We build service trolleys and mobile cabinets for shops, kitchens and workshops. We need a swivel caster with a foot brake, which our staff screw under the frame in sets of four.

1. Volume: 300,000 a year. Price aim: 1.60 euros each, ready to fit.
2. It stands beside our fixed casters, which have 50 mm wheels and measure 70 mm from floor to mounting face. It must match both figures.
3. It screws up against a flat frame with four M5 screws, fitted from below. Older frames are drilled on a 36 mm square, newer ones on a 38 mm square. One caster must fit both, and nothing may stand above the mounting face.
4. Wheel and pedal must swing all the way round within 85 mm of the swivel axis.
5. Each caster carries 40 kg at walking pace and 60 kg standing, without lasting damage.
6. One person must be able to start a trolley with 160 kg on four casters with a push of no more than 70 N on a smooth, level floor.
7. It must swivel freely under load and not rattle: no more than 0.5 mm of up-and-down play.
8. The brake is set and released by foot, with no more than 100 N, and stays in either position by itself. A 150 N push on the pedal at either end of its travel must do no harm.
9. When set, the brake holds the wheel against 100 N along the floor, new and worn. The steering may stay free. When released, it must not rub.
10. Use is indoors, on floors that are mopped wet. The wheel must not mark them.
11. Mass: 200 g at most, because the trolleys are lifted into vans.

The designer's answer:

**What the load does**

The standing load is 600 N and the rolling load 400 N. The wheel has to trail behind the swivel axis or it won't follow, so neither load passes through that axis. I take a trail of 28 mm. At 600 N the fork is then tipped with 600 × 28 = 16,800 N·mm, and this moment sizes the swivel.

A single row of balls would resist tipping only if its circle reached out beyond the wheel's load line. That means a circle over 56 mm across, wider than the plate I want. I use two rows: one above the fork's crown on a 26 mm circle, one inside the crown on a 29.7 mm circle. The upper row pushes down on the wheel's side and the lower row pushes up on the other. If each acts at the edge of its circle, the lower row carries 600 × (28 − 13) / (13 + 14.9) = 323 N and the upper row 923 N. The real spread is less kind, so these are minimum totals.

One pin holds the stack of plate and two cups. I size it as if it took the whole moment in bending. A 10 mm shank has a section modulus of 98 mm³, so 171 MPa against about 200 for soft heading steel. A trail of 35 mm would give 214 MPa, so the trail stays at 28.

**Hard tracks from thin sheet**

The balls are 4 mm in tracks of 2.1 mm radius. I estimate about 2,650 MPa under the worst ball at 400 N and 2,950 at 600 N. Hardened steel bears about 4,200 and soft steel would dent. A die-cast fork would need steel track inserts, and turned races would spend the price on machining. So fork and cups are pressed sheet with the tracks coined in. The cups are 1.2 mm 16MnCr5, case hardened. The fork is 1.8 mm S355, carbonitrided in the same baskets.

The cups meet face to face just above the crown's hole, so their depths set the play and the pin can be set tight. Hard tracks won't bed in, and three pressings scatter by about 0.16 mm either way. A play of 0.13 mm in each row, 0.26 in all, would absorb that, but a wheel that hangs free shows twice the play along the axis: 0.52 mm, where 0.5 is allowed. So I leave 0.07 mm in each row, 0.14 in all, and match the lower cups by depth to fork and upper cup, which costs a gauging step. A skirt on the upper cup and the grease keep out dirt and mop water; the price leaves no room for a seal.

**Fitting between 50 and 70 mm**

The wheel's top is at 50 mm. Above it, on the axle line, come 1.0 of air, 1.2 of rivet tail, 0.5 of brake leaf, 2.0 of bracket and 1.8 of fork shelf, which brings me to 56.5. The rivet heads end at 57.9 and the cup's skirt starts at 59. At the top, the plate is dished 2.3 mm, so the pin's 2 mm head lies below the mounting face.

The plate is 50 mm square and 1.5 thick. Four diagonal slots, 6 mm wide, run from the 36 to the 38 mm square. At the inner position an M5 pan head, 9.5 mm across, passes the 41 mm cup by 0.2 mm.

**A wheel that starts easily**

With 1,600 N on four wheels I expect about 40 N of rolling resistance from a firm polyurethane tread. Plain bores on a 6 mm bolt would add 1,600 × 0.2 × 3/25 = 38 N and break the 70 N limit. I buy two 608 ball bearings per wheel; their friction is small beside that, and 300 N each is well below their static rating of about 1,300 N.

The core is moulded polypropylene, which is light and cheap. The polyurethane is moulded over it and doesn't mark floors. The two don't bond, so ribs key them. Two flanged bushes fill the 3.2 mm between wheel and leg on each side, and a 4 mm spacer separates the inner rings. The core's step is also 4 mm long, so bearings pressed home aren't loaded sideways. An M6 × 40 bolt clamps legs, flanges, rings and spacer. It stands 5 mm out of the nylon-insert nut; a 35 mm bolt would end flush.

**A brake without an adjuster**

A pedal cam rubbing straight on the tread would be dragged round by the wheel. I put a 0.5 mm spring-steel leaf between them. It takes the drag, lifts itself 1.0 mm clear on release and holds the pedal up.

The cam's nose reaches 7.5 mm from the pivot, and the released leaf lies 5.1 mm away, so it can be pushed 2.4 mm. About half closes the gap and the rest goes into tread, play and the give of the frame. I estimate 325 N of clamp; at a friction of 0.6 that holds 195 N. The tread itself is the spring. A separate spring or adjusting screw would follow wear, but the price rules it out. So the nose has reach to spare: at 7.3 mm it would hold 150 N on a new tread, but only about 83 N with 0.3 mm worn off.

The nose passes centre at nearly 62° and stops at 70°, so the clamp holds the pedal down. A lug lands on the leaf just before a flat on the cam meets a tongue on the bracket, and the two share a foot's push. Upward, the pad's front edge rests on the bracket's back.

The bracket is 2 mm DC01, soft enough for its tight bends. The pedal is glass-filled nylon, which forms pad, boss, cam and lug in one shot and saves mass.

**Making and assembling**

At 300,000 a year every sheet piece earns its own tools. Bracket and leaf come from progressive dies. Plate, cups and fork are blanked and formed; the fork's axle holes are pierced after forming so that they line up. The forks are tumbled after trimming, to blunt their corners, and only then hardened. Once plated, forks and cups are gauged, and the lower cups are sorted by depth. Pins, rivets, bushes and spacer are cold headed. These steel pieces are zinc plated against wet floors, with zinc flake on the leaf to avoid embrittlement. The hardened forks and cups have to be baked after plating for the same reason.

Bracket and leaf are riveted under the fork first, while no plate stands over the rivets, and then the pedal is pinned in. The swivel is built upside down: pin, plate, upper cup, 20 balls in grease, fork, 23 balls, and a lower cup whose depth suits that fork and upper cup. Then the pin's tail is spun over. The tread is moulded on the core, and bearings, spacer and bushes go in. Last, the wheel is bolted between the legs.

**Check against the brief**

1. Volume: the processes suit 300,000 a year; the pace of assembly isn't worked out. Price: not costed, which has to be done before tools are ordered. The aim settles the pressed races, the unsealed swivel and the brake without an adjuster.
2. Height 70 mm, wheel 50 mm: met.
3. Both screw squares, with the pin's head 0.3 mm below the face: met.
4. Swing: met, about 74 of 85 mm with the pedal part-way down.
5. Load: the pin is within yield at 600 N, and the tracks are by estimate. In the fork's shelf I expect at most 338 MPa with the brake on and local peaks up to 520, above the untreated sheet's 355. The cam nose's spare reach for wear has its share in this: without it the clamp would be 250 N and these about 260 and 400. Whether the hardened sheet bears the 338 and 520 MPa has to be worked out; if not, the fork needs thicker sheet, which adds mass. To be tested at 600 N with the brake on, and for flats on the tread after long standing.
6. Push: about 40 N expected, to be tested.
7. Play along the swivel axis: 0.14 mm as drawn, and the lower cups are matched to keep it between 0.06 and 0.22. At a wheel that hangs free, the fork can tilt by 0.14 / 27.9 rad each way, which at 28 mm makes 2 × 28 × 0.14 / 27.9 = 0.28 mm as drawn, and 0.44 mm at a play of 0.22: met with matched cups. Unmatched, the scatter would bring it to 0.6 mm or make the swivel bind. Free turning is to be checked on every piece, since the scatter that is left can still take most of the play away; turning under load is to be tested.
8. Pedal: I estimate 57 N to set and 51 N to lift, and it rests at both ends. The 150 N push is to be tested: the tongue alone would yield at about 130 N, so it depends on the lug taking its share. How large that is must be calculated; if it falls short, the bracket needs stronger sheet that still takes its tight bends.
9. Hold: about 195 N new, to be tested. Worn, 0.3 mm off the tread costs about 67 N, which leaves 195 − 67 = 128 N, to be tested on a worn wheel. If that tread is also wet, it needs a friction of 100 / (128 / 0.6) = 0.47, which isn't shown; if tests give less, the shoe needs teeth. Released, the leaf clears the tread by 1.0 mm: met.
10. Wet floors and marking: zinc, shielded bearings and polyurethane; to be tested.
11. Mass: **missed**, about 233 g. More than half is pressed steel, which the ball tracks and the tipping moment need. So I ask the buyer: are 4 × 33 = 132 g more per trolley acceptable?

Other weak spots remain: 70° is a long pedal stroke. A kerb blow of 1,000 N would bend the pin (285 MPa) and may overload the wheel core, and a hard stamp on the pedal isn't covered. I ask the buyer whether either must be borne; the blow would need a 12 mm pin (165 MPa) and perhaps a stronger core, the stamp a stronger tongue. Moulded bearing seats may scatter by much of their 0.2 mm interference, so their tolerance has to be settled with the moulder. The leaf has little reserve at its rivets if a braked trolley is forced along, and the nose's spare reach takes some of that, since it raises the drag by about a third, so it needs its stress there calculated before release, and a cycle test. The fork's trimming leaves a small sliver at each rear corner of the shelf, which has to be watched. Left sharp, it could cut the staff who fit the caster, which is why the forks are tumbled before they are hardened.

**Still open**

The model that follows is still about 33 g too heavy.
- Mass: the buyer's answer is needed before tools are ordered.

design.py (build123d, millimetres) builds the pieces and their assembly, and ends with product, the parts list, where each made piece names the folder of its shop programs. Its other words: bodies: what moves as one, the first standing still; joins: how the copies of a body hold; joints: a tree, each at 0 in the pose drawn; holds_by: the pair that keeps a setting, or hand, or load; flexible: thin and springy; stops: copies that meet at the end of a range; followers: pushed along until they touch; rolls: how it runs on the floor; order: each copy with the way it comes from, and how far; show: about six seconds of the product at work; stands: false if it is held, hung or bolted down; mounted: what a wall, door or bench holds; set: formed after fitting; along: threaded on before the wire is fixed; part_of: the larger machine; limbs: a latch, tab or flap that bends as part of its piece; carries: the load of its use; yearly: how many are made in a year; spec: the ratings, loads, sizes and flows of such a product.

FILE: design.py
"""Swivel caster, 50 mm, with top plate and pedal brake. The swivel axis is Z; the wheel trails toward -X."""
from math import asin, cos, degrees, hypot, radians, sin, tan

from build123d import *


HEIGHT, OFFSET = 70, 28  # floor to mounting face; swivel axis to axle

# Top plate and kingpin
PLATE, PLATE_R, PLATE_T = 50, 4, 1.5
EDGE_STEP = 0.4  # two edges stand back from the corners, where the trimming punches meet
SLOT_W, SLOT_PITCHES = 6, (36, 38)  # for M5 screws on either square; their heads pass the upper cup
DISH_DEPTH, DISH_SLOPE, DISH_R = 2.3, 45, 1.5  # the kingpin's head stays below the mounting face
KINGPIN_HEAD = (16, 2)
KINGPIN_D, KINGPIN_TAIL = 10, (15, 2.2)
RIVET_PLAY = 0.15

# Swivel: cups and fork have their origin at the seat, where the two cups meet
CUP_D, CUP_R, SKIRT, BEAD_WALL, CROWN_D = 41, 2.8, 6, 70, 37.5
FORK_T, CUP_T, BALL_D, TRACK_R, RACE_PLAY = 1.8, 1.2, 4, 2.1, 0.07  # the play is that of one row, and takes up the scatter that matched cups leave
UPPER_BALLS, LOWER_BALLS = 20, 23  # full rows
TRACK_LIP, TRACK_FLANK, CROWN_R, CROWN_HOLE = 18, 40, 3, 23.5  # degrees by which the fork's tracks reach round the balls
LOWER_CUP_D, LOWER_CUP_R, CONE_SLOPE, BRIM_SLOPE = 32.5, 2.7, 57, 45
SEAT_Z = HEIGHT - DISH_DEPTH - PLATE_T - CUP_T
KINGPIN_GRIP = PLATE_T + 2 * CUP_T
TRACK_SINK, TRACK_SPAN = TRACK_R - BALL_D / 2, 2 * TRACK_R + FORK_T  # a seated ball lies off its track's centre
LOWER_R = CROWN_D / 2 - FORK_T - TRACK_R
UPPER_R = LOWER_R - TRACK_SPAN * sin(radians(TRACK_LIP))
UPPER_ROW = (UPPER_R, DISH_DEPTH - BALL_D / 2)  # radius and height of the balls' centres
UPPER_TRACK = (UPPER_R, UPPER_ROW[1] + TRACK_SINK - RACE_PLAY)  # centres of the fork's tracks
LOWER_TRACK = (LOWER_R, UPPER_TRACK[1] - TRACK_SPAN * cos(radians(TRACK_LIP)))
LOWER_ROW = (LOWER_R, LOWER_TRACK[1] + TRACK_SINK - RACE_PLAY)
CROWN_TOP = UPPER_TRACK[1] + CROWN_R - (TRACK_R + CROWN_R) * cos(radians(TRACK_FLANK))

# Wheel and axle
WHEEL_D, TREAD_SHOULDER, CORE_D = 50, 5, 36
WHEEL_W, TREAD_CROWN = 18, 1.5
HUB_D, RIB_D, CORE_RIB, CORE_TAPER, CORE_KEYS = 29, 40, 2.5, 0.3, 4
CORE_STEP_D, BEARING_GRIP = 19.6, 0.2  # the bearings are pressed home to a step as long as the spacer
SEAT_LEAD = 0.4
BEARING_BORE, BEARING_D, BEARING_W, INNER_RING_D = 8, 22, 7, 12.5  # bearing 608
SHIELD_D, SHIELD_SINK = 19.2, 0.4
BUSH_D, BUSH_L, BUSH_FLANGE, BUSH_LEAD, SPACER_BORE = 7.95, 8.5, 10.5, 0.3, 8.1
BOLT_D, BOLT_AF, BOLT_HEAD, BOLT_TURN = 6, 10, 4, -10  # ISO 4017 M6
BOLT_L, AXLE_HOLE = 40, 6.2
NUT_D, NUT_H, NUT_HEX = 9.4, 7, 5.2  # ISO 10511 M6
AXLE_Z = WHEEL_D / 2
SPACER_L = WHEEL_W - 2 * BEARING_W

# Fork
FORK_W = 28
SHELF_Z, SHELF_R, BLEND_R = 56.5, 5, 3.5
EYE_R, REAR_LEAN, FRONT_SLOPE = 7.5, 7.5, 39
SHELF_END = -33
SHELF_FLAT = FORK_W / 2 - SHELF_R
SHELF_CORNER = -OFFSET - EYE_R / cos(radians(REAR_LEAN)) + (SHELF_Z - FORK_T - AXLE_Z) * tan(radians(REAR_LEAN))
LEG_GAP = FORK_W - 2 * FORK_T

# Bracket and leaf: their origin lies between the two rivets
RIVET_X, RIVET_PITCH, RIVET_HEAD = -28, 10, (6, 1.4)
RIVET_D, RIVET_TAIL = 3, (5, 1.2)
BRACKET_Z = SHELF_Z - FORK_T
BRACKET_T, BRACKET_GAP, BRACKET_BEND, BRACKET_FRONT = 2, 19.5, 1, 7.5
BRACKET_BACK = -9  # the back runs on under the pad and is the released pedal's stop
TONGUE_W, TONGUE_KNEE, TONGUE_SLOPE, TONGUE_L, TONGUE_R = 12, -10.5, 45, 8.6, 1  # the tongue's end is the trodden pedal's stop
CHEEK_R = 6
CHEEK_WAIST, CHEEK_FRONT = (-14.5, -10.5), -8.5
PIVOT_ARM, PIVOT_HEAD = -21, (8, 2)
PIVOT_D, PIVOT_NECK, PIVOT_TAIL = 4.5, 3.5, (5.5, 1.2)
PIVOT = (RIVET_X + PIVOT_ARM, 0, BRACKET_Z - CHEEK_R)
LEAF_T, LEAF_W, LEAF_FRONT, LEAF_R, LEAF_BEND = 0.5, 17.5, 5, 1.5, 2
LEAF_KNEE, LEAF_SLOPE, LEAF_RUN, LEAF_PRELOAD = -7.6, 38, 19, 1
WAIST_W, WAIST_R, SHOE_W, LEAF_TAPER = 7, 3, 12, (-3, -9.5, -13, -16)  # where the taper, the waist, the flare and the shoe begin
LIP_L, LIP_SLOPE = 1.5, 78
LEAF_ROOT = -RIVET_TAIL[0] / 2
LEAF_Z = BRACKET_Z - BRACKET_T
RIVET_GRIP = FORK_T + BRACKET_T + LEAF_T
PIVOT_GRIP = BRACKET_GAP + 2 * BRACKET_T

# Pedal: its origin is the pivot, with the pad level
PAD_L, PAD_W, PAD_T, PAD_R, PAD_FRONT, PAD_TILT = 37, 25, 3, 2.5, 14.5, 4
PAD_Z = (CHEEK_R + PAD_FRONT * sin(radians(PAD_TILT))) / cos(radians(PAD_TILT))  # its front edge rests on the bracket
LUG_TIP, LUG_R, LUG_WAIST, LUG_ROOT = (-7, -4), 1.3, (-7.8, 1), -10
PEDAL_TRAVEL, NOSE_ANGLE, NOSE_R = 70, 258.75, 1.5  # the angle sets the nose's reach, which has some to spare for a worn tread
CAM_FLANKS, CAM_HOLLOW, STRUT_TOP = (205, 315), (-4, -2.7), -0.5  # the ways that the nose's flanks face; the strut from lug to boss
STOP_FLAT = (2, 4.9)  # the cam's flat that meets the tongue: its two edges, across the tongue from the pivot
BOSS_R, WEB_T, FLOOR_T, PEDAL_PLAY, PEDAL_FLOAT = 4, 3, 2, 0.2, 0.3
DRAFT, PAD_DRAFT, ROOT_R = 0.5, 3, 0.5
LEAF_REACH = (LEAF_KNEE - PIVOT_ARM) * sin(radians(LEAF_SLOPE)) - (CHEEK_R - BRACKET_T) * cos(radians(LEAF_SLOPE))  # pivot to released leaf
NOSE_ARM = (LEAF_REACH - NOSE_R) / cos(radians(270 + LEAF_SLOPE + PAD_TILT - NOSE_ANGLE))
TONGUE_REACH = (TONGUE_KNEE - PIVOT_ARM) * cos(radians(TONGUE_SLOPE)) + CHEEK_R * sin(radians(TONGUE_SLOPE)) - TONGUE_L  # pivot to the tongue's end

STANDING, HANGING = (Align.CENTER, Align.CENTER, Align.MIN), (Align.CENTER, Align.CENTER, Align.MAX)


def polar(length, angle):
    return Vector(length * cos(radians(angle)), length * sin(radians(angle)))


def track_corner(centre, radius, start, end):
    """Where the tangents meet that an arc has at two angles."""
    return Vector(centre) + polar(radius / cos(radians(end - start) / 2), (start + end) / 2)


def along(point, slope, height):
    """Where a slope through a point reaches a height."""
    return point + polar((height - point.Y) / sin(radians(slope)), slope)


def plate_form(reach):
    """The dished sheet, out to a radius, before it is trimmed and pierced. The dish nests in the upper cup's bead."""
    rim_r = TRACK_R + CUP_T + PLATE_T
    rim = track_corner((UPPER_R, -rim_r), rim_r, 90, 90 + DISH_SLOPE)
    with BuildPart() as form:
        with BuildSketch(Plane.XZ):
            with BuildLine():
                FilletPolyline((0, -DISH_DEPTH), along(rim, DISH_SLOPE, -DISH_DEPTH), rim, (reach, 0), radius=(DISH_R, rim_r))
                offset(amount=PLATE_T, side=Side.RIGHT)
            make_face()
        revolve()
    return form.part


def make_top_plate():
    with BuildPart() as plate:
        add(plate_form(PLATE))
        with BuildSketch():
            RectangleRounded(PLATE, PLATE, PLATE_R)
            with GridLocations(0, PLATE, 1, 2):
                Rectangle(PLATE - 2 * PLATE_R, 2 * EDGE_STEP, mode=Mode.SUBTRACT)
            near, far = (hypot(pitch, pitch) / 2 for pitch in SLOT_PITCHES)
            with PolarLocations((near + far) / 2, 4, 45):
                SlotCenterToCenter(far - near, SLOT_W, mode=Mode.SUBTRACT)
            Circle((KINGPIN_D + RIVET_PLAY) / 2, mode=Mode.SUBTRACT)
        extrude(amount=-DISH_DEPTH - PLATE_T, mode=Mode.INTERSECT)
    return plate.part


def upper_cup_form(skirt):
    """A bead that is the upper balls' track and bears under the plate, then a ledge and a skirt that cover the fork's crown."""
    bead = track_corner((UPPER_R, DISH_DEPTH - TRACK_R), TRACK_R, 90 - BEAD_WALL, 90 + DISH_SLOPE)
    wall = CUP_D / 2 - CUP_T
    with BuildPart() as form:
        with BuildSketch(Plane.XZ):
            with BuildLine():
                FilletPolyline((0, 0), along(bead, DISH_SLOPE, 0), bead, along(bead, -BEAD_WALL, -CUP_T), (wall, -CUP_T), (wall, -skirt),
                               radius=(DISH_R + PLATE_T + CUP_T, TRACK_R, 2 * CUP_T, CUP_R - CUP_T))
                offset(amount=CUP_T, side=Side.LEFT)
            make_face()
        revolve()
    return form.part


def make_upper_cup():
    with BuildPart() as cup:
        add(upper_cup_form(SKIRT))
        Hole((KINGPIN_D + RIVET_PLAY) / 2)
    return cup.part


def lower_cup_form(rise):
    """A cone that rises through the crown; the trough of its brim is the lower balls' track."""
    trough = track_corner((LOWER_R, LOWER_ROW[1] + TRACK_SINK), TRACK_R, 270 - CONE_SLOPE, 270 + BRIM_SLOPE)
    with BuildPart() as form:
        with BuildSketch(Plane.XZ):
            with BuildLine():
                FilletPolyline((0, 0), along(trough, -CONE_SLOPE, 0), trough, along(trough, BRIM_SLOPE, rise), radius=(LOWER_CUP_R, TRACK_R))
                offset(amount=CUP_T, side=Side.RIGHT)
            make_face()
        revolve()
    return form.part


def make_lower_cup():
    with BuildPart() as cup:
        add(lower_cup_form(0))
        Cylinder(LOWER_CUP_D / 2, LOWER_CUP_D, mode=Mode.INTERSECT)
        Hole((KINGPIN_D + RIVET_PLAY) / 2)
    return cup.part


def fork_body(inset, depth, length):
    """All that lies within the fork's outer face (inset 0) or its inner face (inset FORK_T)."""
    centre = Vector(UPPER_TRACK) + polar(TRACK_R + CROWN_R, 270 - TRACK_FLANK)
    shelf = SHELF_Z - SEAT_Z - inset
    with BuildPart() as body:
        with BuildSketch(Plane.XZ):  # the crown: a trough for the upper balls; the lower balls run inside its shoulder
            with BuildLine():
                top = CenterArc(centre, CROWN_R - inset, 90 - TRACK_FLANK, TRACK_FLANK)
                CenterArc(UPPER_TRACK, TRACK_R + inset, 270 - TRACK_FLANK, TRACK_FLANK + TRACK_LIP)
                shoulder = CenterArc(LOWER_TRACK, TRACK_R + FORK_T - inset, 0, 90 + TRACK_LIP)
                Polyline(top @ 1, (0, CROWN_TOP - inset), (0, -depth), (CROWN_D / 2 - inset, -depth), shoulder @ 0)
            make_face()
        revolve()
        with BuildSketch(Plane.YZ) as channel:  # shelf and legs
            with Locations((0, shelf)):
                Rectangle(FORK_W - 2 * inset, depth + shelf, align=(Align.CENTER, Align.MAX))
            fillet(channel.vertices().group_by(Axis.Y)[-1], SHELF_R - inset)
        extrude(amount=-length)
        seam = body.edges(Select.NEW).filter_by(lambda e: e.center().Z > -depth + 1)
        fillet(seam, BLEND_R + inset)
    return body.part


def leg_outline():
    """The fork seen from the side: the rear edge and the swept front edge run tangent into the axle's eye."""
    axle = Vector(-OFFSET, AXLE_Z - SEAT_Z)
    with BuildSketch(Plane.XZ) as side:
        with BuildLine():
            eye = CenterArc(axle, EYE_R, 180 - REAR_LEAN, 90 + REAR_LEAN + FRONT_SLOPE)
            Polyline(eye @ 0, eye @ 0 + polar(HEIGHT, 90 - REAR_LEAN), eye @ 1 + polar(HEIGHT, FRONT_SLOPE), eye @ 1)
        make_face()
        with Locations(axle):
            Circle(AXLE_HOLE / 2, mode=Mode.SUBTRACT)
    return side.sketch


def make_fork():
    with BuildPart() as fork:
        add(fork_body(0, SEAT_Z, 2 * OFFSET))
        add(fork_body(FORK_T, SEAT_Z, 2 * OFFSET), mode=Mode.SUBTRACT)
        extrude(leg_outline(), amount=CROWN_D, both=True, mode=Mode.INTERSECT)
        with BuildSketch(Plane.XY.offset(SHELF_Z - SEAT_Z)):  # the shelf ends in a shallow arc behind the rivets
            with BuildLine():
                end = ThreePointArc((SHELF_CORNER, -SHELF_FLAT), (SHELF_END, 0), (SHELF_CORNER, SHELF_FLAT))
                Polyline(end @ 0, (RIVET_X, -SHELF_FLAT), (RIVET_X, SHELF_FLAT), end @ 1)
            make_face()
        extrude(amount=FORK_T, dir=(0, 0, -1))
        with BuildSketch():
            Circle(CROWN_HOLE / 2)
            with Locations((RIVET_X, 0)), GridLocations(0, RIVET_PITCH, 1, 2):
                Circle((RIVET_D + RIVET_PLAY) / 2)
        extrude(amount=BRACKET_Z - SEAT_Z, mode=Mode.SUBTRACT)
    return fork.part


def rivet(head, d, grip, tail):
    """A flat-headed rivet as set, with the face under its head at z = 0; head and tail are (diameter, height)."""
    with BuildPart() as pin:
        Cylinder(head[0] / 2, head[1], align=STANDING)
        fillet(pin.edges().sort_by(Axis.Z)[-1], head[1] / 2)
        Cylinder(d / 2, grip, align=HANGING)
        with Locations((0, 0, -grip)):
            Cylinder(tail[0] / 2, tail[1], align=HANGING)
        fillet(pin.edges().sort_by(Axis.Z)[0], tail[1] / 2)
    return pin.part


def make_kingpin():
    return rivet(KINGPIN_HEAD, KINGPIN_D, KINGPIN_GRIP, KINGPIN_TAIL)


def make_bracket_rivet():
    return rivet(RIVET_HEAD, RIVET_D, RIVET_GRIP, RIVET_TAIL)


def make_pivot():
    """A shoulder rivet: the shoulder bears inside the far cheek, so that setting it cannot pinch the pedal."""
    (head_d, head_h), (tail_d, tail_h) = PIVOT_HEAD, PIVOT_TAIL
    shoulder, end = BRACKET_T - PIVOT_GRIP, -PIVOT_GRIP
    rim = head_h / 4
    with BuildPart() as pin:
        with BuildSketch(Plane.XZ) as half:
            with BuildLine():
                TangentArc((0, head_h), (head_d / 2, rim), tangent=(1, 0))
                Polyline((head_d / 2, rim), (head_d / 2, 0), (PIVOT_D / 2, 0), (PIVOT_D / 2, shoulder), (PIVOT_NECK / 2, shoulder),
                         (PIVOT_NECK / 2, end), (tail_d / 2, end), (tail_d / 2, end - tail_h), (0, end - tail_h), (0, head_h))
            make_face()
            fillet(half.vertices().group_by(Axis.Y)[0].sort_by(Axis.X)[-1], tail_h / 2)
        revolve()
    return pin.part


def cheek_corners():
    """The free edge of a cheek as (x, z, radius), from the slit at the rear end of its bend round the eye to the front."""
    bend_z = -BRACKET_T - BRACKET_BEND
    run, rise = CHEEK_WAIST[0] - PIVOT_ARM, CHEEK_WAIST[1] + CHEEK_R
    slope = degrees(asin(CHEEK_R / hypot(run, rise)) + asin(rise / hypot(run, rise)))
    rear, heel = PIVOT_ARM - CHEEK_R, -CHEEK_R - CHEEK_R * tan(radians(45 + slope / 2))
    return [(BRACKET_BACK, bend_z, 0), (BRACKET_BACK, 0, 0), (rear, 0, CHEEK_R - 0.01), (rear, heel, CHEEK_R - 0.01),
            (*CHEEK_WAIST, 20), (BRACKET_FRONT, CHEEK_FRONT, 1.5), (BRACKET_FRONT, bend_z, 0)]


def make_bracket():
    corners = cheek_corners()
    with BuildPart() as bracket:
        with BuildSketch(Plane.YZ.offset(BRACKET_BACK)):  # the back and its two bends
            with BuildLine():
                side, foot = BRACKET_GAP / 2 + BRACKET_T, -2 * (BRACKET_T + BRACKET_BEND)
                FilletPolyline((-side, foot), (-side, 0), (side, 0), (side, foot), radius=BRACKET_T + BRACKET_BEND)
                offset(amount=BRACKET_T, side=Side.RIGHT)
            make_face()
        extrude(amount=BRACKET_FRONT - BRACKET_BACK)
        with BuildSketch(Plane.XZ):  # the tongue slopes down over the leaf, and takes the cam end-on
            with BuildLine():
                knee = Vector(TONGUE_KNEE, 0)
                FilletPolyline((BRACKET_BACK, 0), knee, knee + polar(TONGUE_L, 180 + TONGUE_SLOPE), radius=BRACKET_T + BRACKET_BEND)
                offset(amount=BRACKET_T, side=Side.LEFT)
            make_face()
        extrude(amount=TONGUE_W / 2 + TONGUE_R, both=True)
        with BuildSketch(), Locations((BRACKET_BACK - CHEEK_R, 0)), GridLocations(0, TONGUE_W + 3 * TONGUE_R, 1, 2):  # its sides run round into the back
            RectangleRounded(2 * CHEEK_R, 3 * TONGUE_R, TONGUE_R)
        extrude(amount=-TONGUE_L, mode=Mode.SUBTRACT)
        with BuildSketch(Plane.XZ.offset(BRACKET_GAP / 2), Plane.XZ.offset(-side)):
            with BuildLine():
                FilletPolyline([c[:2] for c in corners], radius=[c[2] for c in corners[1:-1]])
                Line(corners[-1][:2], corners[0][:2])
            make_face()
        extrude(amount=BRACKET_T, dir=(0, -1, 0))
        for way, d in ((1, PIVOT_D), (-1, PIVOT_NECK)):
            with BuildSketch(Plane.XZ), Locations((PIVOT_ARM, -CHEEK_R)):
                Circle((d + RIVET_PLAY) / 2)
            extrude(amount=way * side, mode=Mode.SUBTRACT)
        with GridLocations(0, RIVET_PITCH, 1, 2):
            Hole((RIVET_D + RIVET_PLAY) / 2)
    return bracket.part


def make_brake_leaf():
    """Flat under the bracket, then sloping past the tread to a turned-down lip."""
    knee = Vector(LEAF_KNEE, 0)
    toe = knee + polar(LEAF_RUN, 180 + LEAF_SLOPE)
    with BuildPart() as leaf:
        with BuildSketch(Plane.XZ):
            with BuildLine():
                FilletPolyline((LEAF_FRONT, 0), knee, toe, toe + polar(LIP_L, 180 + LIP_SLOPE), radius=LEAF_BEND + LEAF_T)
                offset(amount=LEAF_T, side=Side.LEFT)
            make_face()
        extrude(amount=LEAF_W / 2, both=True)
        with BuildSketch() as plan:  # the waist spreads the bending over its length
            edge = [(x, w / 2) for x, w in zip((LEAF_FRONT, *LEAF_TAPER, PIVOT_ARM - CHEEK_R), (LEAF_W, LEAF_W, WAIST_W, WAIST_W, SHOE_W, SHOE_W))]
            Polygon(*edge, *[(x, -y) for x, y in reversed(edge)], align=None)
            fillet(plan.vertices().filter_by_position(Axis.Y, -WAIST_W / 2, WAIST_W / 2), WAIST_R)
            fillet(plan.vertices().group_by(Axis.X)[-1], LEAF_R)
            with GridLocations(0, RIVET_PITCH, 1, 2):
                Circle((RIVET_D + RIVET_PLAY) / 2, mode=Mode.SUBTRACT)
        extrude(amount=-LEAF_RUN, mode=Mode.INTERSECT)
    return leaf.part


def make_pedal():
    """A flat pad on a boss. Under it a cam as wide as the shoe, whose nose presses the leaf and whose flat ends the travel; the lug cushions it."""
    tip, nose, top = Vector(LUG_TIP), polar(NOSE_ARM, NOSE_ANGLE), PAD_Z + PAD_T / 3
    wall, width = tip.X + LUG_R, BRACKET_GAP - 2 * PEDAL_FLOAT
    with BuildPart() as pedal:
        with BuildSketch(Plane.XY.offset(PAD_Z)), Locations((PAD_FRONT - PAD_L / 2, 0)):
            RectangleRounded(PAD_L, PAD_W, PAD_R)
        extrude(amount=PAD_T, taper=PAD_DRAFT)
        fillet(pedal.edges().group_by(Axis.Z)[-1], PAD_T / 2)
        with BuildSketch(Plane.XZ) as boss:
            Circle(BOSS_R)
            Rectangle(WEB_T, top, align=(Align.CENTER, Align.MIN))
            fillet(boss.vertices().filter_by_position(Axis.Y, BOSS_R / 2, BOSS_R), ROOT_R)
        extrude(amount=width / 2, both=True, taper=DRAFT)
        with BuildSketch(Plane.XZ):
            with BuildLine():
                rear, front = CAM_FLANKS
                lug = CenterArc(tip, LUG_R, 180, 135)
                lobe = CenterArc(nose, NOSE_R, rear, front - rear)
                back = ThreePointArc(lug @ 0, LUG_WAIST, (LUG_ROOT, top))
                FilletPolyline(lug @ 1, CAM_HOLLOW, lobe @ 0, radius=LUG_R)
                facing = TONGUE_SLOPE + PAD_TILT - PEDAL_TRAVEL
                inner, outer = (polar(TONGUE_REACH, facing) + polar(edge, facing - 90) for edge in STOP_FLAT)
                Polyline(lobe @ 1, outer, inner, (0, STRUT_TOP))
                FilletPolyline((0, STRUT_TOP), (wall, STRUT_TOP), (wall, top), radius=ROOT_R)  # a pocket in each side, between lug and boss
                Line((wall, top), back @ 1)
            make_face()
        extrude(amount=SHOE_W / 2, both=True, taper=DRAFT)
        fillet(pedal.faces().filter_by(Plane.XY).sort_by(Axis.Z)[-2].inner_wires().edges(), ROOT_R)
        with BuildSketch(Plane.XZ), Locations((tip.X, STRUT_TOP - ROOT_R)):  # the pocket's floor
            Rectangle(-tip.X, top - STRUT_TOP, align=(Align.MIN, Align.MIN))
        extrude(amount=FLOOR_T / 2, both=True)
        with BuildSketch(Plane.XZ):
            Circle((PIVOT_D + PEDAL_PLAY) / 2)
        extrude(amount=width, both=True, taper=-DRAFT, mode=Mode.SUBTRACT)
    return pedal.part

def make_wheel_core():
    """A hub with two flanges; the tread fills the grooves between them and is keyed by the ribs."""
    seat, hub, rim, face = (BEARING_D - BEARING_GRIP) / 2, HUB_D / 2, CORE_D / 2, WHEEL_W / 2
    tip, root = CORE_RIB / 2, CORE_RIB / 2 + CORE_TAPER
    with BuildPart() as core:
        with BuildSketch(Plane.XZ) as half:  # flanges, grooves and middle rib
            Polygon((0, 0), (RIB_D / 2, 0), (RIB_D / 2, tip), (hub, root), (hub, face - tip - root), (rim, face - 2 * tip), (rim, face), (0, face), align=None)
            fillet(half.vertices().filter_by_position(Axis.X, hub, hub), 1)
            mirror(about=Plane.XZ)
        revolve()
        with BuildSketch(), PolarLocations(0, CORE_KEYS):  # cross ribs carry the brake's torque
            Polygon((hub - 1, -root), (rim - 1, -tip), (rim - 1, tip), (hub - 1, root), align=None)
        extrude(amount=face - tip, both=True)
        Hole(CORE_STEP_D / 2)
        with Locations(Plane.XY.offset(face), Plane.YX.offset(face)):
            CounterSinkHole(seat, seat + SEAT_LEAD, BEARING_W, 60)
    return core.part

def tyre():
    """The wheel's whole outside: a crowned tread with round shoulders."""
    edge = WHEEL_D / 2 - TREAD_CROWN
    with BuildPart() as wheel:
        with BuildSketch(Plane.XZ) as half:
            with BuildLine():
                crown = ThreePointArc((edge, -WHEEL_W / 2), (WHEEL_D / 2, 0), (edge, WHEEL_W / 2))
                Polyline(crown @ 0, (0, -WHEEL_W / 2), (0, WHEEL_W / 2), crown @ 1)
            make_face()
            fillet(half.vertices().group_by(Axis.X)[-1], TREAD_SHOULDER)
        revolve()
    return wheel.part


def make_tread():
    with BuildPart() as tread:
        add(tyre())
        Hole(HUB_D / 2)
        add(make_wheel_core(), mode=Mode.SUBTRACT)
    return tread.part


def make_axle_bush():
    with BuildPart() as bush:
        Cylinder(BUSH_FLANGE / 2, (LEG_GAP - WHEEL_W) / 2, align=STANDING)
        Cylinder(BUSH_D / 2, BUSH_L, align=HANGING)
        chamfer(bush.edges().sort_by(Axis.Z)[0], BUSH_LEAD)
        chamfer(bush.edges().sort_by(Axis.Z)[-1], BUSH_LEAD)
        Hole(AXLE_HOLE / 2)
    return bush.part


def make_spacer():
    with BuildPart() as spacer:
        Cylinder(BUSH_FLANGE / 2, SPACER_L)
        Hole(SPACER_BORE / 2)
    return spacer.part


def make_inner_ring():
    with BuildPart() as ring:
        Cylinder(INNER_RING_D / 2, BEARING_W, align=STANDING)
        Hole(BEARING_BORE / 2)
    return ring.part


def make_outer_ring():
    """With its two shields, which lie below the faces behind a rolled rim."""
    with BuildPart() as ring:
        Cylinder(BEARING_D / 2, BEARING_W, align=STANDING)
        chamfer(ring.edges().filter_by(GeomType.CIRCLE), 0.3)
        with Locations(Plane.XY.offset(BEARING_W), Plane.YX):
            Hole(SHIELD_D / 2, SHIELD_SINK)
            with Locations((0, 0, -SHIELD_SINK)):
                Torus(SHIELD_D / 2 - 0.5, 0.35, mode=Mode.SUBTRACT)
        Hole(INNER_RING_D / 2 + 0.2)
    return ring.part


def hexagon(height):
    with BuildPart() as body:
        Cylinder(BOLT_AF * 0.6, height, align=STANDING)
        chamfer(body.edges().filter_by(GeomType.CIRCLE), BOLT_AF * 0.11)
        with BuildSketch():
            RegularPolygon(BOLT_AF / 2, 6, major_radius=False)
        extrude(amount=height, mode=Mode.INTERSECT)
    return body.part


def make_axle_bolt():
    with BuildPart() as bolt:
        add(hexagon(BOLT_HEAD))
        Cylinder(BOLT_D / 2, BOLT_L, align=HANGING)
        chamfer(bolt.edges().sort_by(Axis.Z)[0], 0.6)
    return bolt.part


def make_axle_nut():
    with BuildPart() as nut:
        add(hexagon(NUT_HEX))
        Cylinder(NUT_D / 2, NUT_H, align=STANDING)
        fillet(nut.edges().sort_by(Axis.Z)[-1], 0.7)
        Hole(BOLT_D / 2)
    return nut.part


def make_ball():
    with BuildPart() as ball:
        Sphere(BALL_D / 2)
    return ball.part


def on_axle(distance, side):
    """A place on the axle, on the near (-1) or far (1) side, with z pointing outward."""
    return Pos(-OFFSET, side * distance, AXLE_Z) * Rot(-90 * side, 0, 0)


def row(centre, count):
    return [Pos(0, 0, SEAT_Z + centre[1]) * place for place in PolarLocations(centre[0], count)]


if __name__ == "__main__":
    ball, bracket_rivet, bush = make_ball(), make_bracket_rivet(), make_axle_bush()
    inner_ring, outer_ring = make_inner_ring(), make_outer_ring()
    assembly = Compound(children=[
        Pos(0, 0, HEIGHT) * make_top_plate(),  # Top plate-1
        Pos(0, 0, HEIGHT - DISH_DEPTH) * make_kingpin(),  # Kingpin-1
        Pos(0, 0, SEAT_Z) * make_upper_cup(),  # Upper cup-1
        Pos(0, 0, SEAT_Z) * make_lower_cup(),  # Lower cup-1
        *[place * ball for place in row(UPPER_ROW, UPPER_BALLS) + row(LOWER_ROW, LOWER_BALLS)],  # Ball
        Pos(0, 0, SEAT_Z) * make_fork(),  # Fork-1
        Pos(RIVET_X, 0, BRACKET_Z) * make_bracket(),  # Bracket-1
        Pos(RIVET_X, 0, LEAF_Z) * make_brake_leaf(),  # Brake leaf-1
        *[Pos(RIVET_X, side * RIVET_PITCH / 2, SHELF_Z) * bracket_rivet for side in (-1, 1)],  # Bracket rivet
        Pos(PIVOT) * Rot(0, PAD_TILT, 0) * make_pedal(),  # Pedal-1
        Pos(PIVOT) * Pos(0, -PIVOT_GRIP / 2, 0) * Rot(90, 0, 0) * make_pivot(),  # Pivot-1
        on_axle(0, -1) * make_wheel_core(),  # Wheel core-1
        on_axle(0, -1) * make_tread(),  # Tread-1
        *[on_axle(SPACER_L / 2, side) * outer_ring for side in (-1, 1)],  # Bearing outer ring
        *[on_axle(SPACER_L / 2, side) * inner_ring for side in (-1, 1)],  # Bearing inner ring
        on_axle(0, -1) * make_spacer(),  # Spacer-1
        *[on_axle(WHEEL_W / 2, side) * bush for side in (-1, 1)],  # Axle bush
        on_axle(FORK_W / 2, -1) * Rot(0, 0, BOLT_TURN) * make_axle_bolt(),  # Axle bolt-1
        on_axle(FORK_W / 2, 1) * make_axle_nut(),  # Axle nut-1
    ])

UP, DOWN, NEAR, FAR = [0, 0, 1], [0, 0, -1], [0, -1, 0], [0, 1, 0]
balls = [f"Ball-{n + 1}" for n in range(UPPER_BALLS + LOWER_BALLS)]
rivets = ["Bracket rivet-1", "Bracket rivet-2"]
product = {
    "name": "Swivel caster, 50 mm, with top plate and pedal brake",
    "yearly": 300000,
    "pieces": {
        "Top plate": {"folder": "top_plate", "material": "structural steel S355", "finish": "zinc steel"},
        "Kingpin": {"folder": "kingpin", "material": "cold-heading steel C10C", "finish": "zinc steel", "set": True},
        "Upper cup": {"folder": "upper_cup", "material": "case-hardening steel 16MnCr5", "finish": "zinc steel"},
        "Lower cup": {"folder": "lower_cup", "material": "case-hardening steel 16MnCr5", "finish": "zinc steel"},
        "Fork": {"folder": "fork", "material": "structural steel S355", "finish": "zinc steel"},
        "Bracket": {"folder": "bracket", "material": "steel DC01", "finish": "zinc steel"},
        "Brake leaf": {"folder": "brake_leaf", "material": "spring steel", "finish": "zinc steel", "flexible": True},  # zinc flake, which does not embrittle it
        "Bracket rivet": {"folder": "bracket_rivet", "material": "cold-heading steel C10C", "finish": "zinc steel", "set": True},
        "Pedal": {"folder": "pedal", "material": "PA6-GF30", "finish": "#66686a plastic"},
        "Pivot": {"folder": "pivot", "material": "cold-heading steel C10C", "finish": "zinc steel", "set": True},
        "Wheel core": {"folder": "wheel_core", "material": "PP", "finish": "#929ca8 plastic"},
        "Tread": {"folder": "tread", "material": "TPU", "finish": "#22406e plastic"},
        "Axle bush": {"folder": "axle_bush", "material": "cold-heading steel C10C", "finish": "zinc steel"},
        "Spacer": {"folder": "spacer", "material": "cold-heading steel C10C", "finish": "zinc steel"},
        "Ball": {"bought": f"BALL {BALL_D}"},
        "Bearing outer ring": {"bought": "BEARING 608", "grams": 8},
        "Bearing inner ring": {"bought": "BEARING 608", "grams": 4},
        "Axle bolt": {"bought": f"ISO4017 M{BOLT_D}x{BOLT_L}", "finish": "zinc steel"},
        "Axle nut": {"bought": f"ISO10511 M{BOLT_D}", "finish": "zinc steel"},
    },
    "bodies": {
        "mount": ["Top plate-1", "Kingpin-1", "Upper cup-1", "Lower cup-1", *balls],  # the balls roll round in greased tracks at about half the fork's speed
        "fork": ["Fork-1", "Bracket-1", "Brake leaf-1", *rivets, "Pivot-1", "Axle bolt-1", "Axle nut-1",
                 "Axle bush-1", "Axle bush-2", "Spacer-1", "Bearing inner ring-1", "Bearing inner ring-2"],
        "wheel": ["Wheel core-1", "Tread-1", "Bearing outer ring-1", "Bearing outer ring-2"],
        "pedal": ["Pedal-1"],
    },
    "joins": [
        ["Kingpin-1", "Lower cup-1", "stake"],  # clamps the plate and both cups
        *[[name, "Brake leaf-1", "stake"] for name in rivets],  # they clamp shelf, bracket and leaf
        ["Pivot-1", "Bracket-1", "stake"],
        ["Tread-1", "Wheel core-1", "overmould"],
        ["Bearing outer ring-1", "Wheel core-1", "press"],
        ["Bearing outer ring-2", "Wheel core-1", "press"],
    ],
    "joints": [
        {"name": "swivel", "type": "hinge", "on": "mount", "moves": "fork", "at": [0, 0, SEAT_Z], "axis": UP},
        {"name": "wheel", "type": "hinge", "on": "fork", "moves": "wheel", "at": [-OFFSET, 0, AXLE_Z], "axis": FAR},
        {"name": "pedal", "type": "hinge", "on": "fork", "moves": "pedal", "at": PIVOT, "axis": NEAR, "range": [0, PEDAL_TRAVEL],
         "holds_by": ["Pedal-1", "Brake leaf-1"]},  # up by the leaf's preload, down by the cam past centre
    ],
    "limbs": [{"name": "shoe", "of": "Brake leaf-1", "box": [[-LEAF_RUN - 10, -LEAF_W, -LEAF_RUN], [LEAF_ROOT, LEAF_W, 1]],
               "at": [RIVET_X + LEAF_ROOT, 0, LEAF_Z - LEAF_T / 2], "axis": NEAR, "range": [0, 9]}],
    "followers": [{"joint": "shoe", "between": ["shoe", "Pedal-1"], "toward": -1}],
    "stops": [
        {"joint": "pedal", "at": 0, "between": ["Pedal-1", "Bracket-1"]},
        {"joint": "pedal", "at": PEDAL_TRAVEL, "between": ["Pedal-1", "Bracket-1"]},  # the cam's flat meets the tongue as the lug lands on the shoe
    ],
    "order": [
        {"put": ["Kingpin-1"]},
        {"put": ["Top plate-1"], "from": DOWN, "travel": 20},
        {"put": ["Upper cup-1"], "from": DOWN, "travel": 20},
        *[{"put": [ball], "from": DOWN, "travel": 20} for ball in balls[:UPPER_BALLS]],  # the stack is built upside down, so each row lies in a greased trough
        {"group": "fork", "steps": [  # the brake is riveted on first, while no plate stands over its rivets
            {"put": ["Fork-1"]},
            {"put": ["Bracket-1"], "from": DOWN, "travel": 45},
            {"put": ["Brake leaf-1"], "from": DOWN, "travel": 45},
            {"put": rivets, "from": UP, "travel": 20},
            {"put": ["Pedal-1"], "from": [-1, 0, 0.2], "travel": 30},
            {"put": ["Pivot-1"], "from": NEAR, "travel": 35},
        ]},
        {"put": ["@fork"], "from": DOWN, "travel": 20},
        *[{"put": [ball], "from": DOWN, "travel": 55} for ball in balls[UPPER_BALLS:]],
        {"put": ["Lower cup-1"], "from": DOWN, "travel": 55},  # then the kingpin is set, which clamps the cups together
        {"group": "wheel", "steps": [
            {"put": ["Wheel core-1"]},
            {"put": ["Tread-1"], "from": NEAR, "travel": 20},
            {"put": ["Bearing outer ring-1", "Bearing inner ring-1"], "from": NEAR, "travel": 15},
            {"put": ["Axle bush-1"], "from": NEAR, "travel": 15},
            {"put": ["Spacer-1"], "from": FAR, "travel": 15},
            {"put": ["Bearing outer ring-2", "Bearing inner ring-2"], "from": FAR, "travel": 15},
            {"put": ["Axle bush-2"], "from": FAR, "travel": 15},
        ]},
        {"put": ["@wheel"], "from": DOWN, "travel": 40},
        {"put": ["Axle bolt-1"], "from": NEAR, "travel": 45},
        {"put": ["Axle nut-1"], "from": FAR, "travel": 15},
    ],
    "rolls": {"along": [1, 0, 0], "wheels": [["wheel", "Tread-1"]]},
    "show": [
        {"move": {"roll": 80}, "seconds": 1.5},
        {"move": {"swivel": 360}, "seconds": 2},
        {"move": {"pedal": PEDAL_TRAVEL}, "seconds": 1},
        {"move": {"pedal": PEDAL_TRAVEL}, "seconds": 0.5},
        {"move": {"pedal": 0}, "seconds": 1},
    ],
    "carries": [{"on": ["Tread-1"], "newtons": 400, "way": UP}],  # the floor's push under a load of 40 kg
    "stands": False,
    "mounted": ["Top plate-1"],
    "part_of": "trolley",
    "spec": {"size": [96, 51, HEIGHT], "grams": 200, "mates": [["Top plate-1", f"holes {SLOT_PITCHES[1]}"]],
             "loads": [{"joint": "pedal", "newtons": 150}]},  # a toe on the pedal, against either stop
}
